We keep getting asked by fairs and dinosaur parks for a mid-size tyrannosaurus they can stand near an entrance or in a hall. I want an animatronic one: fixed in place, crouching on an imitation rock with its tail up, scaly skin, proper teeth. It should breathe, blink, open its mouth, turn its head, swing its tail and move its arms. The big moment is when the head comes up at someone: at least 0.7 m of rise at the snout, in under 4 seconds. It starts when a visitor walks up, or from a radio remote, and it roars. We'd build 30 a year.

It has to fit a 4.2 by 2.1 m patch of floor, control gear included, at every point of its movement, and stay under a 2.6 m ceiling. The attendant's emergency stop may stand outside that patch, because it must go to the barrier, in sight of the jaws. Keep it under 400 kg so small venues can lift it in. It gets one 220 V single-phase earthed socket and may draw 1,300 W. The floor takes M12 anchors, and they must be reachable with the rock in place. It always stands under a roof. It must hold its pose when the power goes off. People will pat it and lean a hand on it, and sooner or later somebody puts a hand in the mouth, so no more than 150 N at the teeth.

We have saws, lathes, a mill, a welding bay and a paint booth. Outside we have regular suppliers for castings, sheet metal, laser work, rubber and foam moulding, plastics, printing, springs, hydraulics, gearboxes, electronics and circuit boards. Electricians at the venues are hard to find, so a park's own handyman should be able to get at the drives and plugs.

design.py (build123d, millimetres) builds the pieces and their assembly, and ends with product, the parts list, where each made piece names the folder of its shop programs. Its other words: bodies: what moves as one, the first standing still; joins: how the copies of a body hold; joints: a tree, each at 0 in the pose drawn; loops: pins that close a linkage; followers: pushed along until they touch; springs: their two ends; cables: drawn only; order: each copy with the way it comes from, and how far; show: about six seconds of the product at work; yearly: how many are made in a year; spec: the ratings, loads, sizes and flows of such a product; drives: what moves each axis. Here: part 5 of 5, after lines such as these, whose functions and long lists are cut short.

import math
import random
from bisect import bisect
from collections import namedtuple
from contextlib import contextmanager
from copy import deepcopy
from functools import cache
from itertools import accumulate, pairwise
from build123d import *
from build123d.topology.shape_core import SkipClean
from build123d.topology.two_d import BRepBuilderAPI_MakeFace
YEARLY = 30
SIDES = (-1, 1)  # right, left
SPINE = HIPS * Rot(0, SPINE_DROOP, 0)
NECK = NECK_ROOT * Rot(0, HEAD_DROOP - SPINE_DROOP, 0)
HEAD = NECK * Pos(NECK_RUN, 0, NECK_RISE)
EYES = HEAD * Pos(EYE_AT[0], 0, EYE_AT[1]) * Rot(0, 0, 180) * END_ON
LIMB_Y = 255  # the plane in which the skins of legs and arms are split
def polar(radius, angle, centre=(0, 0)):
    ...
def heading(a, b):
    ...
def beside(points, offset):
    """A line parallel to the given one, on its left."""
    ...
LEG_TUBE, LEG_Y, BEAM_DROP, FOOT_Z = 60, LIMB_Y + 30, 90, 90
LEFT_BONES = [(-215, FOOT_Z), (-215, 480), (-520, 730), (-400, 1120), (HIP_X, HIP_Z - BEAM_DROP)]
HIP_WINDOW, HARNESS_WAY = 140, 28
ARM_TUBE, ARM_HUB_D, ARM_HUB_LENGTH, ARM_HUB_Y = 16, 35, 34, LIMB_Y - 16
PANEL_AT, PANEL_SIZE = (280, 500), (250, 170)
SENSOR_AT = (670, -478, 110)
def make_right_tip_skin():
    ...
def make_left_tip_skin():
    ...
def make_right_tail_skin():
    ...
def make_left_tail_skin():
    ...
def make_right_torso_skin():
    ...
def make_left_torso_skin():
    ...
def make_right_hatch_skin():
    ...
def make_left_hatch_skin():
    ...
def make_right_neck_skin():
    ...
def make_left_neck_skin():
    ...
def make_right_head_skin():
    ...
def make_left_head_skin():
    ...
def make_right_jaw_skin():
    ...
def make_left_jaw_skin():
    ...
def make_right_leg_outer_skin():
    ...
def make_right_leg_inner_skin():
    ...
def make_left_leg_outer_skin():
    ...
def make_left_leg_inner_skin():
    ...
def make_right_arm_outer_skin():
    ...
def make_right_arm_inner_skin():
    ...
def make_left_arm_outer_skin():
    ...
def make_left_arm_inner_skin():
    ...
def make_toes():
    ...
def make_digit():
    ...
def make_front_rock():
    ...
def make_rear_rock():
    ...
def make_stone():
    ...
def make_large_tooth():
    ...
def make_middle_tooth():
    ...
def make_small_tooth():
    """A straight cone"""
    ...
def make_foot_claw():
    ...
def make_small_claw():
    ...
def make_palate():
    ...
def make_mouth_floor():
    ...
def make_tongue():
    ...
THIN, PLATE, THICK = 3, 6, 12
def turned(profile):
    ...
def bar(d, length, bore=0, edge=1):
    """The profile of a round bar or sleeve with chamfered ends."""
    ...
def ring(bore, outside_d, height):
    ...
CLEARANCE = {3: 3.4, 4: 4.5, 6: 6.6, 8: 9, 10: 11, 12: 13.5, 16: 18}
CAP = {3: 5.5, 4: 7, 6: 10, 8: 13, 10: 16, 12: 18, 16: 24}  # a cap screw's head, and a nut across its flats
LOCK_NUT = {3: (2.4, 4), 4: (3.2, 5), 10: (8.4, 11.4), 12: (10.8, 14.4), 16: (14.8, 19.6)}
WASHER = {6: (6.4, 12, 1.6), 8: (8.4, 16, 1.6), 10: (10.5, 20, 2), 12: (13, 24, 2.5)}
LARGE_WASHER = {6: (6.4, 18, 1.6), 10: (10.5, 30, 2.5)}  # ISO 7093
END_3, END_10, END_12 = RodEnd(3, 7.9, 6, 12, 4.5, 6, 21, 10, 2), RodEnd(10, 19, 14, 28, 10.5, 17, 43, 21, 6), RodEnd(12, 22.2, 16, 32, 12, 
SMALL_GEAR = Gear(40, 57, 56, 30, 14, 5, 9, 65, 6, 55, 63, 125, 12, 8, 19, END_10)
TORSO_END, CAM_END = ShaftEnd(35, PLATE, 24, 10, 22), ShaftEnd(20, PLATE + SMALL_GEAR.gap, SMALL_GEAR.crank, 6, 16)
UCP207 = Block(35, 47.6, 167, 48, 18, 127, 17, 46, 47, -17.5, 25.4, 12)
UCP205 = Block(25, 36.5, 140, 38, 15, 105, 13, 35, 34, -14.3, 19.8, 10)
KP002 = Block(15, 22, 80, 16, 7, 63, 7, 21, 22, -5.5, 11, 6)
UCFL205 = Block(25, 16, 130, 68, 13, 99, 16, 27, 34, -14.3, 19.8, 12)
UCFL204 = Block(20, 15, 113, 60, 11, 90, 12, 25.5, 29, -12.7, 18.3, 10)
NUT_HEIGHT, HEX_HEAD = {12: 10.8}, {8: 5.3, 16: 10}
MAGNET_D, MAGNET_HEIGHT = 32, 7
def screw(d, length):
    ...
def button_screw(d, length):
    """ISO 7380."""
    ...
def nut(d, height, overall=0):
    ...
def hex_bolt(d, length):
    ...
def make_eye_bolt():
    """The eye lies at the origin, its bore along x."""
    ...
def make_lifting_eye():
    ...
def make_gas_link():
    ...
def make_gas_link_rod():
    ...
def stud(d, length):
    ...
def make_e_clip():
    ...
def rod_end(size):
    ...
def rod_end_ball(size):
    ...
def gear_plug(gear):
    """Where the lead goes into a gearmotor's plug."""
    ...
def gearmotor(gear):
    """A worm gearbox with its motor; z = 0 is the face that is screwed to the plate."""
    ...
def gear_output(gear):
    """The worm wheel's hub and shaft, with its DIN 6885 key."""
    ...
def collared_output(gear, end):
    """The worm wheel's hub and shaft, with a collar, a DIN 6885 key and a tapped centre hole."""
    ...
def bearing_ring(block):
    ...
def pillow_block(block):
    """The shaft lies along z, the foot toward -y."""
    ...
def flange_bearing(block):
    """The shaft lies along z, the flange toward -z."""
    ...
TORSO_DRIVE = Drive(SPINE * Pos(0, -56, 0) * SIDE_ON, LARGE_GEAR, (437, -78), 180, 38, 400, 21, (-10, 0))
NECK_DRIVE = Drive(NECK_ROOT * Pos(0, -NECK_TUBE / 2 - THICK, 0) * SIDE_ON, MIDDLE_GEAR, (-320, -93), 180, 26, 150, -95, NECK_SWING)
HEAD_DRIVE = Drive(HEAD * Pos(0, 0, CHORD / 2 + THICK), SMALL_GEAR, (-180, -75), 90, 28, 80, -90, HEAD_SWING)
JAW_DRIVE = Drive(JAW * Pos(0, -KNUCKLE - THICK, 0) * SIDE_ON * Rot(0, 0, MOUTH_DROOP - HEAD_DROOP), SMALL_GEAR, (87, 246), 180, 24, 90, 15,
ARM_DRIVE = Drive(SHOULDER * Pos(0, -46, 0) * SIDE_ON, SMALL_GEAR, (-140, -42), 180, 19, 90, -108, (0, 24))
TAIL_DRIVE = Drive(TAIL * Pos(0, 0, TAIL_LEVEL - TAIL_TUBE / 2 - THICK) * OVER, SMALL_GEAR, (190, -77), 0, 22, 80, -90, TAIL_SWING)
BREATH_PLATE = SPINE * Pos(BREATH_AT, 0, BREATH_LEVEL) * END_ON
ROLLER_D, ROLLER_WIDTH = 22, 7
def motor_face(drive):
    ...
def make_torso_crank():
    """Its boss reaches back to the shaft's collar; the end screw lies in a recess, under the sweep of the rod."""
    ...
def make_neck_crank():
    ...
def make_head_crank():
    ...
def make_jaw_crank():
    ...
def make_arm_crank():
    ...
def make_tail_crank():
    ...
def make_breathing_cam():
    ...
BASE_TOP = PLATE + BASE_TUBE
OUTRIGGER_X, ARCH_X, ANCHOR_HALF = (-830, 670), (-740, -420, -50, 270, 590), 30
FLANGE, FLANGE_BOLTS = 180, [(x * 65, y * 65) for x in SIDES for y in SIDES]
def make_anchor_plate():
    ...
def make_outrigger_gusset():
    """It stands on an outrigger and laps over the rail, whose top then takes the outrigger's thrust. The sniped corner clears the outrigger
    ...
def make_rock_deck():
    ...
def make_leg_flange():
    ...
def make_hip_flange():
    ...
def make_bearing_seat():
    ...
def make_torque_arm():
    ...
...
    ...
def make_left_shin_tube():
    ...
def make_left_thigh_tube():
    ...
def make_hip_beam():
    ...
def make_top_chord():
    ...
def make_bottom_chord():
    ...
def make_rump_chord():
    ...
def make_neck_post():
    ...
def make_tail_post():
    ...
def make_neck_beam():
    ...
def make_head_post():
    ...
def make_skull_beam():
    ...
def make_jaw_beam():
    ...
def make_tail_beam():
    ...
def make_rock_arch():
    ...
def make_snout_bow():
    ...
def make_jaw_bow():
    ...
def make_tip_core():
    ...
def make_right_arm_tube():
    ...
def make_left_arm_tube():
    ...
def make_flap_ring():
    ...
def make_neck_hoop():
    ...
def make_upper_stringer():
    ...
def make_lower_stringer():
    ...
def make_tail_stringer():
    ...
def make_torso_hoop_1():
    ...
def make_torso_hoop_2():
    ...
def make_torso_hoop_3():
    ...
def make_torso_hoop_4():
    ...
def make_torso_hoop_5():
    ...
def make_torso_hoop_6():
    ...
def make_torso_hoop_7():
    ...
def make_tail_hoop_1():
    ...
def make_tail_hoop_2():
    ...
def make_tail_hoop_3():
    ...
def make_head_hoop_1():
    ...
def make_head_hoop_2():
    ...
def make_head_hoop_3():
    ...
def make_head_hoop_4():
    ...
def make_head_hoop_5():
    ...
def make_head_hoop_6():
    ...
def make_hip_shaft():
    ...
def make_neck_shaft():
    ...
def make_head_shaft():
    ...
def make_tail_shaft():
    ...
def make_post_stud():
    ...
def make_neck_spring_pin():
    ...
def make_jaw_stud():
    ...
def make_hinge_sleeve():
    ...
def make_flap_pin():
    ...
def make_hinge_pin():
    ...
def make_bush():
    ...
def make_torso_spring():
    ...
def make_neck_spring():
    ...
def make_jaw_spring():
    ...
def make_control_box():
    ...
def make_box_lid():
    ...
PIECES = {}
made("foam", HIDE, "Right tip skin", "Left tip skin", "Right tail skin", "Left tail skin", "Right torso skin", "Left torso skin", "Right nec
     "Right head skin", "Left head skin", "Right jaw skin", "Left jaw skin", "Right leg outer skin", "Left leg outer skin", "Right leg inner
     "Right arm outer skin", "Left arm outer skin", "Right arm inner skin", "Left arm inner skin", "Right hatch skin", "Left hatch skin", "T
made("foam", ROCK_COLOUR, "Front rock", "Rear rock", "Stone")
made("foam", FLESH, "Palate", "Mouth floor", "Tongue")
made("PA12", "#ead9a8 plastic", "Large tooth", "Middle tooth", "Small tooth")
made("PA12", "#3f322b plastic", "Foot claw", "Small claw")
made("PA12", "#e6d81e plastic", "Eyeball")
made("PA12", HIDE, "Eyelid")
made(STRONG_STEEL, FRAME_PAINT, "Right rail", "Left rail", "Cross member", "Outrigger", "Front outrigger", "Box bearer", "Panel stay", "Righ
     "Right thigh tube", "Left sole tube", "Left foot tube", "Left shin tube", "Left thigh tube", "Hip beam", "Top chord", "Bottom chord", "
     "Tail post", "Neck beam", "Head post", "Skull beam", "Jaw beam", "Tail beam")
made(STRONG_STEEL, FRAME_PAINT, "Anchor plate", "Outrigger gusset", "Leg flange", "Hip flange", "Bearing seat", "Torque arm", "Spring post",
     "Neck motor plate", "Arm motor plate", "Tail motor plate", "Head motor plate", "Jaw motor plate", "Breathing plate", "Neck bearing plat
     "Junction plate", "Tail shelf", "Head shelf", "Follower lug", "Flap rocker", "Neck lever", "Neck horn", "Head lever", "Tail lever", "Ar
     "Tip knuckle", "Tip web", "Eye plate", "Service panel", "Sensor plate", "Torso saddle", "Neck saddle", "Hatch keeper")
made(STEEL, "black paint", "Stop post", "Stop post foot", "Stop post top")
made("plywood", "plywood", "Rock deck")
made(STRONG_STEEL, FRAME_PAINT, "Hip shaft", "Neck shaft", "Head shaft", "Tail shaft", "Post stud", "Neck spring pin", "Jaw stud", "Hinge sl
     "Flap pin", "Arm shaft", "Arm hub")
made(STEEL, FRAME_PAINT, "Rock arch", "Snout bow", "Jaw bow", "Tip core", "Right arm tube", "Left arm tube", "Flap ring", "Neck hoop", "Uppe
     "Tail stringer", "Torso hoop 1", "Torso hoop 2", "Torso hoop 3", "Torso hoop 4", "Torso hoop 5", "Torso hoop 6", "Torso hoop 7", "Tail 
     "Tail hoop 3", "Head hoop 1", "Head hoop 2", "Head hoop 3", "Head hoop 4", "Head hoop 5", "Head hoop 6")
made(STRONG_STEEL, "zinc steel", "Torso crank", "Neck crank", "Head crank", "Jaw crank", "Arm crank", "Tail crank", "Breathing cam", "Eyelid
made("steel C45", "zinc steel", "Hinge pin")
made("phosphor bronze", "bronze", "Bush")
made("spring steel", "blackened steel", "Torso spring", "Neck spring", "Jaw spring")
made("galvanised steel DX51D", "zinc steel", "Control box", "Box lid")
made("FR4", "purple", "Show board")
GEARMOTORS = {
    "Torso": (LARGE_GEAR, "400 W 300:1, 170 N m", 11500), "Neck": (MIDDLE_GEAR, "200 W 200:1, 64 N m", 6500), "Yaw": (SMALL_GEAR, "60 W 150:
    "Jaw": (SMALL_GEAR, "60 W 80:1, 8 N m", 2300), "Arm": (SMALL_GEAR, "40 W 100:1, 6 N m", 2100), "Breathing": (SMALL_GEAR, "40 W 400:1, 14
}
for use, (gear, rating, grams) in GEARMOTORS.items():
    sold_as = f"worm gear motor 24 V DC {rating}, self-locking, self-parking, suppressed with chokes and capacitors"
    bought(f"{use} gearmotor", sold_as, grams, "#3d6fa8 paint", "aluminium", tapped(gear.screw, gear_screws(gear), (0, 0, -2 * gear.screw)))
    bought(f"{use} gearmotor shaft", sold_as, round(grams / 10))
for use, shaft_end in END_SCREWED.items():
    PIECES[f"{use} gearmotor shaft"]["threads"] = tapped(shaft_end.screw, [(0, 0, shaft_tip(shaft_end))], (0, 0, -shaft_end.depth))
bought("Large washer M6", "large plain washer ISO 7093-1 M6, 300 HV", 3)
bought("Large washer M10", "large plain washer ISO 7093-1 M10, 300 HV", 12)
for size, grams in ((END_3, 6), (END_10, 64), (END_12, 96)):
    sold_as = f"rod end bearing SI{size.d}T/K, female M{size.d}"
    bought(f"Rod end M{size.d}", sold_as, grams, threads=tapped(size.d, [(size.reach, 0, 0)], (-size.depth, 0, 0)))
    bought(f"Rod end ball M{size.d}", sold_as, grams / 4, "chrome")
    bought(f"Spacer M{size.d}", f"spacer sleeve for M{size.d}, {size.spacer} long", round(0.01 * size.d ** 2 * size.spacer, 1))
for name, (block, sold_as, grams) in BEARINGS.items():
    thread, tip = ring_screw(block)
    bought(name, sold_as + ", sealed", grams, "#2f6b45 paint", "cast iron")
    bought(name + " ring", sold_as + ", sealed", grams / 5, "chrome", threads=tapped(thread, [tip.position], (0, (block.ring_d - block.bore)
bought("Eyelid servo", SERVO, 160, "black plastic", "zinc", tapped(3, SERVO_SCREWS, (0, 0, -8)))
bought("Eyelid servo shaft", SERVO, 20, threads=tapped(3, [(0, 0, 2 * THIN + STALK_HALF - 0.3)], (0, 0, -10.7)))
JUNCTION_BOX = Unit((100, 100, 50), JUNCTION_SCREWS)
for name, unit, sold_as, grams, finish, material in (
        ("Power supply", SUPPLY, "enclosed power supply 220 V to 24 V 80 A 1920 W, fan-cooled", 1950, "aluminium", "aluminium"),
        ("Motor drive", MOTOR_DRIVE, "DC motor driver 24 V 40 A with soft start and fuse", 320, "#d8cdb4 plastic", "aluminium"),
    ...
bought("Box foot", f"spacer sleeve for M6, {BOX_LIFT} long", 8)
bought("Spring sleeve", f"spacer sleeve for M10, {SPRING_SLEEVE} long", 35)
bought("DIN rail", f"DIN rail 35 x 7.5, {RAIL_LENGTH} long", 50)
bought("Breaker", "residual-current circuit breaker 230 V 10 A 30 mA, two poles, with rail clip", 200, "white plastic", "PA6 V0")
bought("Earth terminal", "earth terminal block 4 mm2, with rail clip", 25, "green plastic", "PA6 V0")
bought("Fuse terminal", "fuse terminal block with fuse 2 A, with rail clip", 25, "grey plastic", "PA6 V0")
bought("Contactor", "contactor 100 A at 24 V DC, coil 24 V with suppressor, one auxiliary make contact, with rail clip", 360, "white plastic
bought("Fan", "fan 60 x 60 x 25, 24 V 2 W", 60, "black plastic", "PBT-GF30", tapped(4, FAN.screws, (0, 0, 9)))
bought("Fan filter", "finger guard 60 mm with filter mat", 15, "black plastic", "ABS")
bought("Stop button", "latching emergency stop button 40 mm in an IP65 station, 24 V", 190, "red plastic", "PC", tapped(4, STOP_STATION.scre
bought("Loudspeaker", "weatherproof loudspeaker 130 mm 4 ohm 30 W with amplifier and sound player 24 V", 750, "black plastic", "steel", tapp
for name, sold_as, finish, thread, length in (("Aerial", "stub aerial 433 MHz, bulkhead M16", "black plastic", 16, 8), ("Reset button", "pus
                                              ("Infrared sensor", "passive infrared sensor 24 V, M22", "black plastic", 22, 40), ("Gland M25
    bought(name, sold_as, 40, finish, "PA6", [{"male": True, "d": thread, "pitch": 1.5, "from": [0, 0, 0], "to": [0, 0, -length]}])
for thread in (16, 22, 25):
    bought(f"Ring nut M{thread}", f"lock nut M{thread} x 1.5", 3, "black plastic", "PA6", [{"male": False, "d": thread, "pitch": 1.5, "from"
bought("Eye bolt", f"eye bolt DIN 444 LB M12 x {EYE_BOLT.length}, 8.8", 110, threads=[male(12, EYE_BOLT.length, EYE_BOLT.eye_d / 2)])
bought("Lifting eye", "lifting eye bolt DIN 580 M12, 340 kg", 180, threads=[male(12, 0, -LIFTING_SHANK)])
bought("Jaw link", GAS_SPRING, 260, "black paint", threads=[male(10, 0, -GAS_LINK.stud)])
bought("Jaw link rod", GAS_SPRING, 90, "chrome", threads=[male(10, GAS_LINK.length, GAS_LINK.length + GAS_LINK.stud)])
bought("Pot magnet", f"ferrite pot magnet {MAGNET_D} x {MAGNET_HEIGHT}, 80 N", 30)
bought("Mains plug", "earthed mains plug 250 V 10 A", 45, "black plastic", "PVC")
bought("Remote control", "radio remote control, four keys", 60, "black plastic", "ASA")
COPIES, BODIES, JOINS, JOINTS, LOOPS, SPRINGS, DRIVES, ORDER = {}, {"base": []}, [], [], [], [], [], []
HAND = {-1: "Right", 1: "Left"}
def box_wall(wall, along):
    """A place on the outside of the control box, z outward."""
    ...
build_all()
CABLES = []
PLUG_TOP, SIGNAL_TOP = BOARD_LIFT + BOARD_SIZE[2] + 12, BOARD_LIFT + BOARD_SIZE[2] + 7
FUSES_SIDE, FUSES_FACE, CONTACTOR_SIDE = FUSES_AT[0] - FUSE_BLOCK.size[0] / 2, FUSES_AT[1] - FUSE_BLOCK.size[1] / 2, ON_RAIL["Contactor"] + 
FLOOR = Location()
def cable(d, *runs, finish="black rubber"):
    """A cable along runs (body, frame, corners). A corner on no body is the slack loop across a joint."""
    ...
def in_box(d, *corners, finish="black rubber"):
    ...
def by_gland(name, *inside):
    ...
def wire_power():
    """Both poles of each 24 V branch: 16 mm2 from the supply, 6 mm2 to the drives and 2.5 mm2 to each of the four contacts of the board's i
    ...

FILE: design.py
def wire_coil():
    """From the contactor's live side through the fuse terminal and the stop button to the coil, by the reset button or the holding contact, and back to 0 V."""
    fuse, contactor, y, top = ON_RAIL["Fuse terminal"], ON_RAIL["Contactor"], TERMINALS_AT[1] + 14, TERMINALS.size[2]
    leads = [[(contactor - 12, 73, 30), (contactor - 12, 62, 30), (fuse, 62, 30), (fuse, 87, 30)], [(fuse, 100, 46), (fuse, 100, 60), (fuse, y, 60), (fuse, y, top)],
             [(fuse + 10, y, top), (fuse + 10, y, 62), (fuse + 10, 82, 62), (fuse + 10, 82, 50)], [(CONTACTOR_SIDE, 148, 12), (FUSES_SIDE, 148, 12)]]
    leads += [[(-RESET_AT[1], 140, z), (-RESET_AT[1], 128, z), (CONTACTOR_SIDE, 128, z)] for z in (32, 41)]
    for lead in leads:
        in_box(2.5, *lead, finish="orange plastic")


def wire_board():
    """A lead of two to four cores from each of the board's plugs."""
    plugs = {name: (x + 5, y, PLUG_TOP, 5.5) for name, (x, y) in {**MOTOR_PLUGS, "sound": SOUND_PLUG}.items()} | {name: (x, y + 2.5, SIGNAL_TOP, 3) for name, (x, y) in SIGNAL_PLUGS.items()}
    ends = {"radio": (*RECEIVER_AT, RECEIVER.size[2], 50), "neck": (*DRIVES_AT[1], MOTOR_DRIVE.size[2], 85), "torso": (*DRIVES_AT[0], MOTOR_DRIVE.size[2], 85)}
    ways = ((TERMINALS_AT[0] + 60 - 10 * k, TERMINALS_AT[1] + 14 * (1 - k % 3), TERMINALS.size[2], 62 + 9 * (k // 3)) for k in range(len(plugs)))
    for name, (x, y, top, d) in plugs.items():
        plug, (*end, foot, level) = shifted([(x, y)], BOARD_AT)[0], ends.get(name) or next(ways)
        in_box(d, (*plug, top), (*plug, level), *[(plug[0] - 36, end[1], level)] * (top == PLUG_TOP), (*end, level), (*end, foot), finish="grey plastic")
    socket = RECEIVER_AT[0] + RECEIVER.size[0] / 2
    cable(3, ("base", box_wall(*AERIAL_AT[:2]), (0, 0, -8), (0, 0, -40)), ("base", BOX, (socket + 30, AERIAL_AT[1], 10), (socket, AERIAL_AT[1], 10)))


def wire_base():
    """The leads of speaker and sensor go in beside the service panel; the spare length of the stop's cable lies in bights on the floor."""
    left, right, y = TERMINALS_AT[0] - TERMINALS.size[0] / 2, TERMINALS_AT[0] + TERMINALS.size[0] / 2, TERMINALS_AT[1]
    level, gap, (plug_x, plug_y), (post_x, post_y) = GLAND_Z - SHEET, PANEL_AT[0] - PANEL_SIZE[0] / 2 - 8, MAINS_PLUG_AT, STOP_POST_AT
    cable(9, *by_gland("mains", (ON_RAIL["Breaker"] - 18, 150, level)), ("base", FLOOR, (plug_x, 1170, 5), (plug_x, plug_y - 120, 5), (plug_x, plug_y - 50, 18), (plug_x, plug_y, 18)))
    bights = [(x, 1500 + 55 * k, 4) for k in range(4) for x in (-850, -50)[::(-1) ** k]]
    cable(8, *by_gland("stop", (left, y + 16, 33)), ("base", FLOOR, (-920, 1020, 4), (-920, bights[-1][1], 4), *reversed(bights[1:-1]), (post_x + 160, bights[0][1], 4),
                                                     (post_x + 160, post_y, 10), (post_x + STOP_LEAD_AT, post_y, 10)), ("base", STOP, (STOP_LEAD_AT, 0, 0)))
    cable(8, *by_gland("sound", (right, y + 4, level), (right + 20, y + 4, level), (30, -2, level)),
          ("base", FLOOR, (-10, 880, 4), (gap + 45, 780, 4), (gap + 45, 580, 4), (gap, 530, 4), (gap, 460, 10), (gap, 380, 91)), ("base", PANEL, (0, 0, -120), (0, 0, -58)))
    cable(8, *by_gland("sensor", (right, y - 12, level), (right + 20, y - 12, level), (30, -30, level)),
          ("base", FLOOR, (-20, 850, 4), (gap + 25, 760, 4), (gap + 25, 590, 4), (gap - 20, 540, 4), (gap - 20, 430, 4), (gap - 20, 340, BASE_TOP + 5), (gap - 20, -370, BASE_TOP + 5),
           (SENSOR_AT[0], -370, SENSOR_AT[2]), (SENSOR_AT[0], SENSOR_AT[1] + 40, SENSOR_AT[2])))


def wire_figure():
    """The harness goes under the rock beside an outrigger, climbs the left leg behind its tubes, and enters the torso beside the hip flange."""
    shank, y, tunnel = beside(LEFT_BONES, LEG_TUBE / 2 + 17), LIMB_Y + HARNESS_WAY / 2, OUTRIGGER_X[0] + 60
    shank[-1] = polar(FLANGE / 2 + 11, heading(shank[-1], shank[-2]), shank[-1])
    cable(16, *by_gland("harness", (TERMINALS_AT[0] - TERMINALS.size[0] / 2, TERMINALS_AT[1], 33)),
          ("base", FLOOR, (tunnel, 790, 8), (tunnel, 600, 8), (tunnel + 25, 510, 65), (shank[0][0], 510, 125), (shank[0][0], y, 125), *((x, y, z) for x, z in shank[1:])),
          (None, FLOOR, (shank[-1][0], 70, shank[-1][1])), ("torso", SPINE, (95, 48, -280), (204, 48, -280)))

    def plug(face, gear, stand_off):
        x, y, z = gear_plug(gear)
        return face, (x, y, z - stand_off), (x, y, z)

    def motor(drive, stand_off=42):
        return plug(motor_face(drive) * Rot(0, 0, drive.motor_way + 180), drive.gear, stand_off)

    cable(11, ("torso", SPINE, (220, 73, -228), (220, 135, -228)), ("torso", *motor(TORSO_DRIVE, 56)))
    cable(9, ("torso", SPINE, (285, 73, -228), (285, 125, -228), (572, 125, -190)), ("torso", *motor(NECK_DRIVE, 50)))
    cable(6, ("torso", SPINE, (285, 73, -262), (285, 115, -262)), ("torso", *motor(ARM_DRIVE)))
    cable(6, ("torso", SPINE, (250, 73, -228), (250, 165, -228), (250, 165, 80), (-117, 150, 100), (-117, 147, 186)), ("torso", *motor(TAIL_DRIVE, 40)))
    cable(6, ("torso", SPINE, (304, 48, -300), (400, 48, -300), (400, -143, -230)), ("torso", *plug(BREATH_PLATE, SMALL_GEAR, 60)))

    def to_neck(k):
        return [("torso", SPINE, (304, 60, -270 - 8 * k), (380, 60, -270 - 8 * k), (620, 150, -240 - 8 * k), (800, 150, -150 - 8 * k), (990, 122 + 8 * k, -110)),
                (None, NECK, (0, 122 + 8 * k, -45))]

    cable(6, *to_neck(0), ("neck", NECK, (60, 110, 60)), ("neck", *motor(HEAD_DRIVE)))
    # The leads of jaw and eyelids keep close to the neck's beam, inside the sweep of the head's collar
    cable(6, *to_neck(1), ("neck", NECK, (110, 60, 60), (170, 60, 150)), (None, HEAD, (-40, 45, 62)), ("head", HEAD, (70, 98, 62)), ("head", *motor(JAW_DRIVE)))
    cable(4, *to_neck(2), ("neck", NECK, (115, 68, 55), (178, 68, 148)), (None, HEAD, (-30, 52, 50)), ("head", HEAD, (80, 108, 48), (350, 100, 45), (500, 45, 60)),
          ("head", EYES * Pos(12, -SERVO_DROP, -STALK_HALF - THIN - 58), (0, 0, -34), (0, 0, 0)))


def hang_strands():
    """Two white cords hang from the lower lip as drool."""
    for corners in (((1226, -108, 668), (1224, -124, 660), (1222, -124, 560), (1226, -122, 470), (1222, -122, 400)),
                    ((1278, -97, 628), (1278, -114, 618), (1290, -114, 470), (1300, -112, 415), (1330, -108, 385), (1352, -104, 430), (1345, -102, 565), (1342, -89, 576))):
        cable(4, ("jaw", FLOOR, *corners), finish="white plastic")


wire_power()
wire_coil()
wire_board()
wire_base()
wire_figure()
hang_strands()


class Placed(Part):
    """A piece in its place. Moving it copies this piece alone, and not the whole assembly that it belongs to."""

    def __deepcopy__(self, memo):
        return deepcopy(Part(self.wrapped))


def copies(piece, shape):
    return [Placed(shape.wrapped.Moved(place.wrapped)) for place in COPIES[piece]]


if __name__ == "__main__":
    assembly = Compound(children=[
        *copies("Right rail", make_right_rail()),  # Right rail
        *copies("Cross member", make_cross_member()),  # Cross member
        *copies("Left rail", make_left_rail()),  # Left rail
        *copies("Box bearer", make_box_bearer()),  # Box bearer
        *copies("Front outrigger", make_front_outrigger()),  # Front outrigger
        *copies("Anchor plate", make_anchor_plate()),  # Anchor plate
        *copies("Outrigger gusset", make_outrigger_gusset()),  # Outrigger gusset
        *copies("Sensor plate", make_sensor_plate()),  # Sensor plate
        *copies("Leg flange", make_leg_flange()),  # Leg flange
        *copies("Outrigger", make_outrigger()),  # Outrigger
        *copies("Panel stay", make_panel_stay()),  # Panel stay
        *copies("Service panel", make_service_panel()),  # Service panel
        *copies("Rock arch", make_rock_arch()),  # Rock arch
        *copies("Loudspeaker", make_loudspeaker()),  # Loudspeaker
        *copies("Screw M4x10", screw(4, 10)),  # Screw M4x10
        *copies("Infrared sensor", panel_unit(24, 16)),  # Infrared sensor
        *copies("Ring nut M22", ring(22, 22 + 7, 5)),  # Ring nut M22
        *copies("Hip beam", make_hip_beam()),  # Hip beam
        *copies("Torque arm", make_torque_arm()),  # Torque arm
        *copies("Post stud", make_post_stud()),  # Post stud
        *copies("Bearing seat", make_bearing_seat()),  # Bearing seat
        *copies("Hip flange", make_hip_flange()),  # Hip flange
        *copies("Spring post", make_spring_post()),  # Spring post
        *copies("Top chord", make_top_chord()),  # Top chord
        *copies("Neck post", make_neck_post()),  # Neck post
        *copies("Bottom chord", make_bottom_chord()),  # Bottom chord
        *copies("Tail post", make_tail_post()),  # Tail post
        *copies("Rump chord", make_rump_chord()),  # Rump chord
        *copies("Hip cheek", make_hip_cheek()),  # Hip cheek
        *copies("Hip shaft", make_hip_shaft()),  # Hip shaft
        *copies("Torso motor plate", make_torso_motor_plate()),  # Torso motor plate
        *copies("Neck motor plate", make_neck_motor_plate()),  # Neck motor plate
        *copies("Arm motor plate", make_arm_motor_plate()),  # Arm motor plate
        *copies("Tail motor plate", make_tail_motor_plate()),  # Tail motor plate
        *copies("Breathing plate", make_breathing_plate()),  # Breathing plate
        *copies("Flap pin", make_flap_pin()),  # Flap pin
        *copies("Neck bearing plate", make_neck_bearing_plate()),  # Neck bearing plate
        *copies("Shoulder plate", make_shoulder_plate()),  # Shoulder plate
        *copies("Junction plate", make_junction_plate()),  # Junction plate
        *copies("Follower lug", make_follower_lug()),  # Follower lug
        *copies("Tail shelf", make_tail_shelf()),  # Tail shelf
        *copies("Torso saddle", make_torso_saddle()),  # Torso saddle
        *copies("Neck saddle", make_neck_saddle()),  # Neck saddle
        *copies("Torso hoop 1", make_torso_hoop_1()),  # Torso hoop 1
        *copies("Torso hoop 2", make_torso_hoop_2()),  # Torso hoop 2
        *copies("Upper stringer", make_upper_stringer()),  # Upper stringer
        *copies("Torso hoop 3", make_torso_hoop_3()),  # Torso hoop 3
        *copies("Torso hoop 4", make_torso_hoop_4()),  # Torso hoop 4
        *copies("Torso hoop 5", make_torso_hoop_5()),  # Torso hoop 5
        *copies("Torso hoop 6", make_torso_hoop_6()),  # Torso hoop 6
        *copies("Torso hoop 7", make_torso_hoop_7()),  # Torso hoop 7
        *copies("Lower stringer", make_lower_stringer()),  # Lower stringer
        *copies("Hatch keeper", make_hatch_keeper()),  # Hatch keeper
        *copies("Hip bearing", pillow_block(UCP207)),  # Hip bearing
        *copies("Hip bearing ring", bearing_ring(UCP207)),  # Hip bearing ring
        *copies("Set screw M6x6", stud(6, 6)),  # Set screw M6x6
        *copies("Washer M12", ring(*WASHER[12])),  # Washer M12
        *copies("Screw M12x35", screw(12, 35)),  # Screw M12x35
        *copies("Breathing gearmotor", gearmotor(GEARMOTORS["Breathing"][0])),  # Breathing gearmotor
        *copies("Breathing gearmotor shaft", collared_output(GEARMOTORS["Breathing"][0], CAM_END)),  # Breathing gearmotor shaft
        *copies("Screw M6x16", screw(6, 16)),  # Screw M6x16
        *copies("Breathing cam", make_breathing_cam()),  # Breathing cam
        *copies("Large washer M6", ring(*LARGE_WASHER[6])),  # Large washer M6
        *copies("Flap rocker", make_flap_rocker()),  # Flap rocker
        *copies("Flap ring", make_flap_ring()),  # Flap ring
        *copies("Bush", make_bush()),  # Bush
        *copies("Washer M8", ring(*WASHER[8])),  # Washer M8
        *copies("Cam roller", ring(8, ROLLER_D, ROLLER_WIDTH)),  # Cam roller
        *copies("Screw M8x20", screw(8, 20)),  # Screw M8x20
        *copies("E-clip", make_e_clip()),  # E-clip
        *copies("Arm shaft", make_arm_shaft()),  # Arm shaft
        *copies("Arm lever", make_arm_lever()),  # Arm lever
        *copies("Arm bearing", pillow_block(KP002)),  # Arm bearing
        *copies("Arm bearing ring", bearing_ring(KP002)),  # Arm bearing ring
        *copies("Set screw M4x4", stud(4, 4)),  # Set screw M4x4
        *copies("Washer M6", ring(*WASHER[6])),  # Washer M6
        *copies("Tail beam", make_tail_beam()),  # Tail beam
        *copies("Tail shaft", make_tail_shaft()),  # Tail shaft
        *copies("Tail lever", make_tail_lever()),  # Tail lever
        *copies("Hinge sleeve", make_hinge_sleeve()),  # Hinge sleeve
        *copies("Tail stringer", make_tail_stringer()),  # Tail stringer
        *copies("Tail hoop 1", make_tail_hoop_1()),  # Tail hoop 1
        *copies("Tail hoop 2", make_tail_hoop_2()),  # Tail hoop 2
        *copies("Tail hoop 3", make_tail_hoop_3()),  # Tail hoop 3
        *copies("Tail bearing", flange_bearing(UCFL204)),  # Tail bearing
        *copies("Tail bearing ring", bearing_ring(UCFL204)),  # Tail bearing ring
        *copies("Washer M10", ring(*WASHER[10])),  # Washer M10
        *copies("Screw M10x35", screw(10, 35)),  # Screw M10x35
        *copies("Lock nut M10", nut(10, *LOCK_NUT[10])),  # Lock nut M10
        *copies("Yaw gearmotor", gearmotor(GEARMOTORS["Yaw"][0])),  # Yaw gearmotor
        *copies("Yaw gearmotor shaft", gear_output(GEARMOTORS["Yaw"][0])),  # Yaw gearmotor shaft
        *copies("Tail crank", make_tail_crank()),  # Tail crank
        *copies("Set screw M6x10", stud(6, 10)),  # Set screw M6x10
        *copies("Spacer M10", ring(10.2, CAP[10], END_10.spacer)),  # Spacer M10
        *copies("Threaded rod M10x135", stud(10, 135)),  # Threaded rod M10x135
        *copies("Thin nut M10", nut(10, 10 / 2)),  # Thin nut M10
        *copies("Rod end M10", rod_end(END_10)),  # Rod end M10
        *copies("Rod end ball M10", rod_end_ball(END_10)),  # Rod end ball M10
        *copies("Screw M10x30", screw(10, 30)),  # Screw M10x30
        *copies("Tip web", make_tip_web()),  # Tip web
        *copies("Tip core", make_tip_core()),  # Tip core
        *copies("Tip knuckle", make_tip_knuckle()),  # Tip knuckle
        *copies("Hinge pin", make_hinge_pin()),  # Hinge pin
        *copies("Threaded rod M10x405", stud(10, 405)),  # Threaded rod M10x405
        *copies("Neck beam", make_neck_beam()),  # Neck beam
        *copies("Head post", make_head_post()),  # Head post
        *copies("Neck shaft", make_neck_shaft()),  # Neck shaft
        *copies("Neck lever", make_neck_lever()),  # Neck lever
        *copies("Neck horn", make_neck_horn()),  # Neck horn
        *copies("Neck spring pin", make_neck_spring_pin()),  # Neck spring pin
        *copies("Head motor plate", make_head_motor_plate()),  # Head motor plate
        *copies("Head shelf", make_head_shelf()),  # Head shelf
        *copies("Neck hoop", make_neck_hoop()),  # Neck hoop
        *copies("Neck bearing", pillow_block(UCP205)),  # Neck bearing
        *copies("Neck bearing ring", bearing_ring(UCP205)),  # Neck bearing ring
        *copies("Neck gearmotor", gearmotor(GEARMOTORS["Neck"][0])),  # Neck gearmotor
        *copies("Neck gearmotor shaft", gear_output(GEARMOTORS["Neck"][0])),  # Neck gearmotor shaft
        *copies("Bolt M8x20", hex_bolt(8, 20)),  # Bolt M8x20
        *copies("Neck crank", make_neck_crank()),  # Neck crank
        *copies("Thin nut M12", nut(12, 12 / 2)),  # Thin nut M12
        *copies("Spacer M12", ring(12.2, CAP[12], END_12.spacer)),  # Spacer M12
        *copies("Threaded rod M12x275", stud(12, 275)),  # Threaded rod M12x275
        *copies("Rod end M12", rod_end(END_12)),  # Rod end M12
        *copies("Rod end ball M12", rod_end_ball(END_12)),  # Rod end ball M12
        *copies("Screw M12x45", screw(12, 45)),  # Screw M12x45
        *copies("Torso gearmotor", gearmotor(GEARMOTORS["Torso"][0])),  # Torso gearmotor
        *copies("Torso gearmotor shaft", collared_output(GEARMOTORS["Torso"][0], TORSO_END)),  # Torso gearmotor shaft
        *copies("Torso crank", make_torso_crank()),  # Torso crank
        *copies("Large washer M10", ring(*LARGE_WASHER[10])),  # Large washer M10
        *copies("Button screw M10x20", button_screw(10, 20)),  # Button screw M10x20
        *copies("Threaded rod M12x130", stud(12, 130)),  # Threaded rod M12x130
        *copies("Junction box", cased(JUNCTION_BOX)),  # Junction box
        *copies("Skull beam", make_skull_beam()),  # Skull beam
        *copies("Head shaft", make_head_shaft()),  # Head shaft
        *copies("Head lever", make_head_lever()),  # Head lever
        *copies("Jaw beam", make_jaw_beam()),  # Jaw beam
        *copies("Jaw motor plate", make_jaw_motor_plate()),  # Jaw motor plate
        *copies("Jaw stud", make_jaw_stud()),  # Jaw stud
        *copies("Eye plate", make_eye_plate()),  # Eye plate
        *copies("Snout bow", make_snout_bow()),  # Snout bow
        *copies("Head hoop 1", make_head_hoop_1()),  # Head hoop 1
        *copies("Head hoop 2", make_head_hoop_2()),  # Head hoop 2
        *copies("Head hoop 3", make_head_hoop_3()),  # Head hoop 3
        *copies("Head hoop 4", make_head_hoop_4()),  # Head hoop 4
        *copies("Head hoop 5", make_head_hoop_5()),  # Head hoop 5
        *copies("Head hoop 6", make_head_hoop_6()),  # Head hoop 6
        *copies("Head bearing", flange_bearing(UCFL205)),  # Head bearing
        *copies("Head bearing ring", bearing_ring(UCFL205)),  # Head bearing ring
        *copies("Screw M12x40", screw(12, 40)),  # Screw M12x40
        *copies("Lock nut M12", nut(12, *LOCK_NUT[12])),  # Lock nut M12
        *copies("Head crank", make_head_crank()),  # Head crank
        *copies("Threaded rod M10x125", stud(10, 125)),  # Threaded rod M10x125
        *copies("Eyelid servo", make_eyelid_servo()),  # Eyelid servo
        *copies("Eyelid servo shaft", make_eyelid_servo_shaft()),  # Eyelid servo shaft
        *copies("Screw M3x8", screw(3, 8)),  # Screw M3x8
        *copies("Eyelid horn", make_eyelid_horn()),  # Eyelid horn
        *copies("Eyeball", make_eyeball()),  # Eyeball
        *copies("Eyelid", make_eyelid()),  # Eyelid
        *copies("Eye pin", turned(bar(EYE_PIN, 70, edge=0.4))),  # Eye pin
        *copies("Tapping screw", turned([(0, -13), (2.1, -10), (2.1, 0), (4, 0), (4, 2), (2.6, 3.5), (0, 3.5)])),  # Tapping screw
        *copies("Spacer M3", ring(3.2, CAP[3], END_3.spacer)),  # Spacer M3
        *copies("Threaded rod M3x145", stud(3, 145)),  # Threaded rod M3x145
        *copies("Thin nut M3", nut(3, 3 / 2)),  # Thin nut M3
        *copies("Rod end M3", rod_end(END_3)),  # Rod end M3
        *copies("Rod end ball M3", rod_end_ball(END_3)),  # Rod end ball M3
        *copies("Screw M3x12", screw(3, 12)),  # Screw M3x12
        *copies("Screw M3x20", screw(3, 20)),  # Screw M3x20
        *copies("Lock nut M3", nut(3, *LOCK_NUT[3])),  # Lock nut M3
        *copies("Threaded rod M3x115", stud(3, 115)),  # Threaded rod M3x115
        *copies("Jaw bow", make_jaw_bow()),  # Jaw bow
        *copies("Jaw knuckle", make_jaw_knuckle()),  # Jaw knuckle
        *copies("Spring sleeve", ring(10.2, SLEEVE_D, SPRING_SLEEVE)),  # Spring sleeve
        *copies("Screw M10x40", screw(10, 40)),  # Screw M10x40
        *copies("Jaw gearmotor", gearmotor(GEARMOTORS["Jaw"][0])),  # Jaw gearmotor
        *copies("Jaw gearmotor shaft", gear_output(GEARMOTORS["Jaw"][0])),  # Jaw gearmotor shaft
        *copies("Jaw crank", make_jaw_crank()),  # Jaw crank
        *copies("Jaw link", make_gas_link()),  # Jaw link
        *copies("Jaw link rod", make_gas_link_rod()),  # Jaw link rod
        *copies("Jaw spring", make_jaw_spring()),  # Jaw spring
        *copies("Arm gearmotor", gearmotor(GEARMOTORS["Arm"][0])),  # Arm gearmotor
        *copies("Arm gearmotor shaft", gear_output(GEARMOTORS["Arm"][0])),  # Arm gearmotor shaft
        *copies("Arm crank", make_arm_crank()),  # Arm crank
        *copies("Threaded rod M10x85", stud(10, 85)),  # Threaded rod M10x85
        *copies("Eye bolt", make_eye_bolt()),  # Eye bolt
        *copies("Nut M12", nut(12, NUT_HEIGHT[12])),  # Nut M12
        *copies("Torso spring", make_torso_spring()),  # Torso spring
        *copies("Neck spring", make_neck_spring()),  # Neck spring
        *copies("Right jaw skin", make_right_jaw_skin()),  # Right jaw skin
        *copies("Left jaw skin", make_left_jaw_skin()),  # Left jaw skin
        *copies("Mouth floor", make_mouth_floor()),  # Mouth floor
        *copies("Small tooth", make_small_tooth()),  # Small tooth
        *copies("Tongue", make_tongue()),  # Tongue
        *copies("Right head skin", make_right_head_skin()),  # Right head skin
        *copies("Left head skin", make_left_head_skin()),  # Left head skin
        *copies("Palate", make_palate()),  # Palate
        *copies("Large tooth", make_large_tooth()),  # Large tooth
        *copies("Middle tooth", make_middle_tooth()),  # Middle tooth
        *copies("Right neck skin", make_right_neck_skin()),  # Right neck skin
        *copies("Left neck skin", make_left_neck_skin()),  # Left neck skin
        *copies("Right tip skin", make_right_tip_skin()),  # Right tip skin
        *copies("Left tip skin", make_left_tip_skin()),  # Left tip skin
        *copies("Right tail skin", make_right_tail_skin()),  # Right tail skin
        *copies("Left tail skin", make_left_tail_skin()),  # Left tail skin
        *copies("Right torso skin", make_right_torso_skin()),  # Right torso skin
        *copies("Left torso skin", make_left_torso_skin()),  # Left torso skin
        *copies("Right hatch skin", make_right_hatch_skin()),  # Right hatch skin
        *copies("Left hatch skin", make_left_hatch_skin()),  # Left hatch skin
        *copies("Pot magnet", turned(bar(MAGNET_D, MAGNET_HEIGHT, edge=0.5))),  # Pot magnet
        *copies("Arm hub", make_arm_hub()),  # Arm hub
        *copies("Right arm tube", make_right_arm_tube()),  # Right arm tube
        *copies("Right arm inner skin", make_right_arm_inner_skin()),  # Right arm inner skin
        *copies("Arm pin", turned(bar(ARM_PIN_D, ARM_HUB_D, edge=0.5))),  # Arm pin
        *copies("Right arm outer skin", make_right_arm_outer_skin()),  # Right arm outer skin
        *copies("Digit", make_digit()),  # Digit
        *copies("Small claw", make_small_claw()),  # Small claw
        *copies("Left arm tube", make_left_arm_tube()),  # Left arm tube
        *copies("Left arm inner skin", make_left_arm_inner_skin()),  # Left arm inner skin
        *copies("Left arm outer skin", make_left_arm_outer_skin()),  # Left arm outer skin
        *copies("Right foot tube", make_right_foot_tube()),  # Right foot tube
        *copies("Right shin tube", make_right_shin_tube()),  # Right shin tube
        *copies("Right thigh tube", make_right_thigh_tube()),  # Right thigh tube
        *copies("Right leg inner skin", make_right_leg_inner_skin()),  # Right leg inner skin
        *copies("Flange bolt", hex_bolt(16, 50)),  # Flange bolt
        *copies("Left sole tube", make_left_sole_tube()),  # Left sole tube
        *copies("Left foot tube", make_left_foot_tube()),  # Left foot tube
        *copies("Left shin tube", make_left_shin_tube()),  # Left shin tube
        *copies("Left thigh tube", make_left_thigh_tube()),  # Left thigh tube
        *copies("Left leg inner skin", make_left_leg_inner_skin()),  # Left leg inner skin
        *copies("Lock nut M16", nut(16, *LOCK_NUT[16])),  # Lock nut M16
        *copies("Rear rock", make_rear_rock()),  # Rear rock
        *copies("Front rock", make_front_rock()),  # Front rock
        *copies("Rock deck", make_rock_deck()),  # Rock deck
        *copies("Lifting eye", make_lifting_eye()),  # Lifting eye
        *copies("Box foot", ring(CLEARANCE[6], 16, BOX_LIFT)),  # Box foot
        *copies("Control box", make_control_box()),  # Control box
        *copies("Standoff", ring(3, 4.2, 8)),  # Standoff
        *copies("Gland M25", gland(25, 16)),  # Gland M25
        *copies("Ring nut M25", ring(25, 25 + 7, 5)),  # Ring nut M25
        *copies("Gland M16", gland(16, 9)),  # Gland M16
        *copies("Ring nut M16", ring(16, 16 + 7, 5)),  # Ring nut M16
        *copies("Aerial", make_aerial()),  # Aerial
        *copies("Reset button", panel_unit(24, 12)),  # Reset button
        *copies("Fan", make_fan()),  # Fan
        *copies("Fan filter", make_fan_filter()),  # Fan filter
        *copies("Screw M4x16", screw(4, 16)),  # Screw M4x16
        *copies("Power supply", cased(SUPPLY)),  # Power supply
        *copies("Terminal block", cased(TERMINALS)),  # Terminal block
        *copies("Fuse block", cased(FUSE_BLOCK)),  # Fuse block

        *copies("Radio receiver", cased(RECEIVER)),  # Radio receiver
        *copies("Motor drive", cased(MOTOR_DRIVE)),  # Motor drive
        *copies("Screw M4x8", screw(4, 8)),  # Screw M4x8
        *copies("DIN rail", make_din_rail()),  # DIN rail
        *copies("Lock nut M4", nut(4, *LOCK_NUT[4])),  # Lock nut M4
        *copies("Earth terminal", rail_terminal()),  # Earth terminal
        *copies("Breaker", rail_module(2)),  # Breaker
        *copies("Fuse terminal", rail_terminal()),  # Fuse terminal
        *copies("Contactor", rail_module(3)),  # Contactor
        *copies("Show board", make_show_board()),  # Show board
        *copies("Screw M6x20", screw(6, 20)),  # Screw M6x20
        *copies("Box lid", make_box_lid()),  # Box lid
        *copies("Mains plug", make_mains_plug()),  # Mains plug
        *copies("Stop post foot", make_stop_post_foot()),  # Stop post foot
        *copies("Stop post", make_stop_post()),  # Stop post
        *copies("Stop post top", make_stop_post_top()),  # Stop post top
        *copies("Stop button", make_stop_button()),  # Stop button
        *copies("Right leg outer skin", make_right_leg_outer_skin()),  # Right leg outer skin
        *copies("Toes", make_toes()),  # Toes
        *copies("Foot claw", make_foot_claw()),  # Foot claw
        *copies("Left leg outer skin", make_left_leg_outer_skin()),  # Left leg outer skin
        *copies("Stone", make_stone()),  # Stone
        *copies("Remote control", make_remote_control()),  # Remote control
    ])

product = {
    "name": "Animatronic tyrannosaurus", "yearly": YEARLY, "pieces": PIECES, "bodies": BODIES, "joins": JOINS, "joints": JOINTS, "loops": LOOPS,
    "followers": [{"joint": f"{HAND[side].lower()} flap", "between": [f"Cam roller-{k}", "Breathing cam-1"], "toward": -1} for k, side in enumerate(SIDES, 1)],
    "springs": SPRINGS, "drives": DRIVES, "order": ORDER,
    # Rails: 220 V (5 A) comes by the mains cord through the residual-current breaker to the power supply; its earth core goes by the earth terminal to a stud of its own.
    #   24 V 80 A goes from the power supply through the 100 A contactor to the fuse block, whose negative bus returns to the supply. With motors of 80% all drives at once would take 48 A, 71 A peak; the show keeps the load to 40 A.
    # Fuse block: 30 A to the torso's motor drive (21 A, 31 peak), 20 A to the neck's (10.5 A, 16 peak), 25 A to the show board (16 A, 23 peak), 1 A to the fan.
    # Show board: head, jaw, tail (3.2 A each), arms and breathing (2.1 A each) have a 5 A fuse and a soft-started MOSFET each; the loudspeaker (1.5 A) has a 3 A fuse,
    #   the eyelid servo (0.3 A) 1 A, and the logic (5 V 1 A), the sensor and the radio receiver another 1 A.
    # Stop: the stop button, by its own cable and the terminal block, lies in the contactor's coil circuit (2 A fuse); the reset button pulls the contactor in, which then holds itself.
    # All eight motors go by terminal block, harness and junction box, and a lead each, in which the park switch has two cores of its own. The worms hold the pose, so there are no brakes.
    # Infrared sensor and loudspeaker: a cable each, by the terminal block to their plugs on the board. Remote control: by aerial and radio receiver to the board's radio plug.
    "cables": CABLES,
    # The neck starts half a second after the torso, and the small axes rest while these two run.
    "show": [
        {"move": {"torso pitch": 0.5}, "seconds": 0.5},
        {"move": {"torso pitch": 10, "neck pitch": 18}, "seconds": 3.1},
        {"move": {"jaw": 30, "head yaw": -19, "arms": 2, "tail yaw": 14, "breathing": 45}, "seconds": 1},
        {"move": {"head yaw": 19, "tail yaw": -14, "arms": 22, "breathing": 115}, "seconds": 1.6},
        {"move": {"jaw": 0, "head yaw": 0, "eyelids": 60, "tail yaw": 0, "breathing": 150}, "seconds": 0.8},
        {"move": {"arms": 0, "eyelids": 0, "breathing": 180}, "seconds": 1},
        {"move": {"torso pitch": 9.5}, "seconds": 0.5},
        {"move": {"torso pitch": 0, "neck pitch": 0}, "seconds": 3.1},
    ],
    "spec": {"grams": 300000, "volts": 220, "watts": 1300},
}
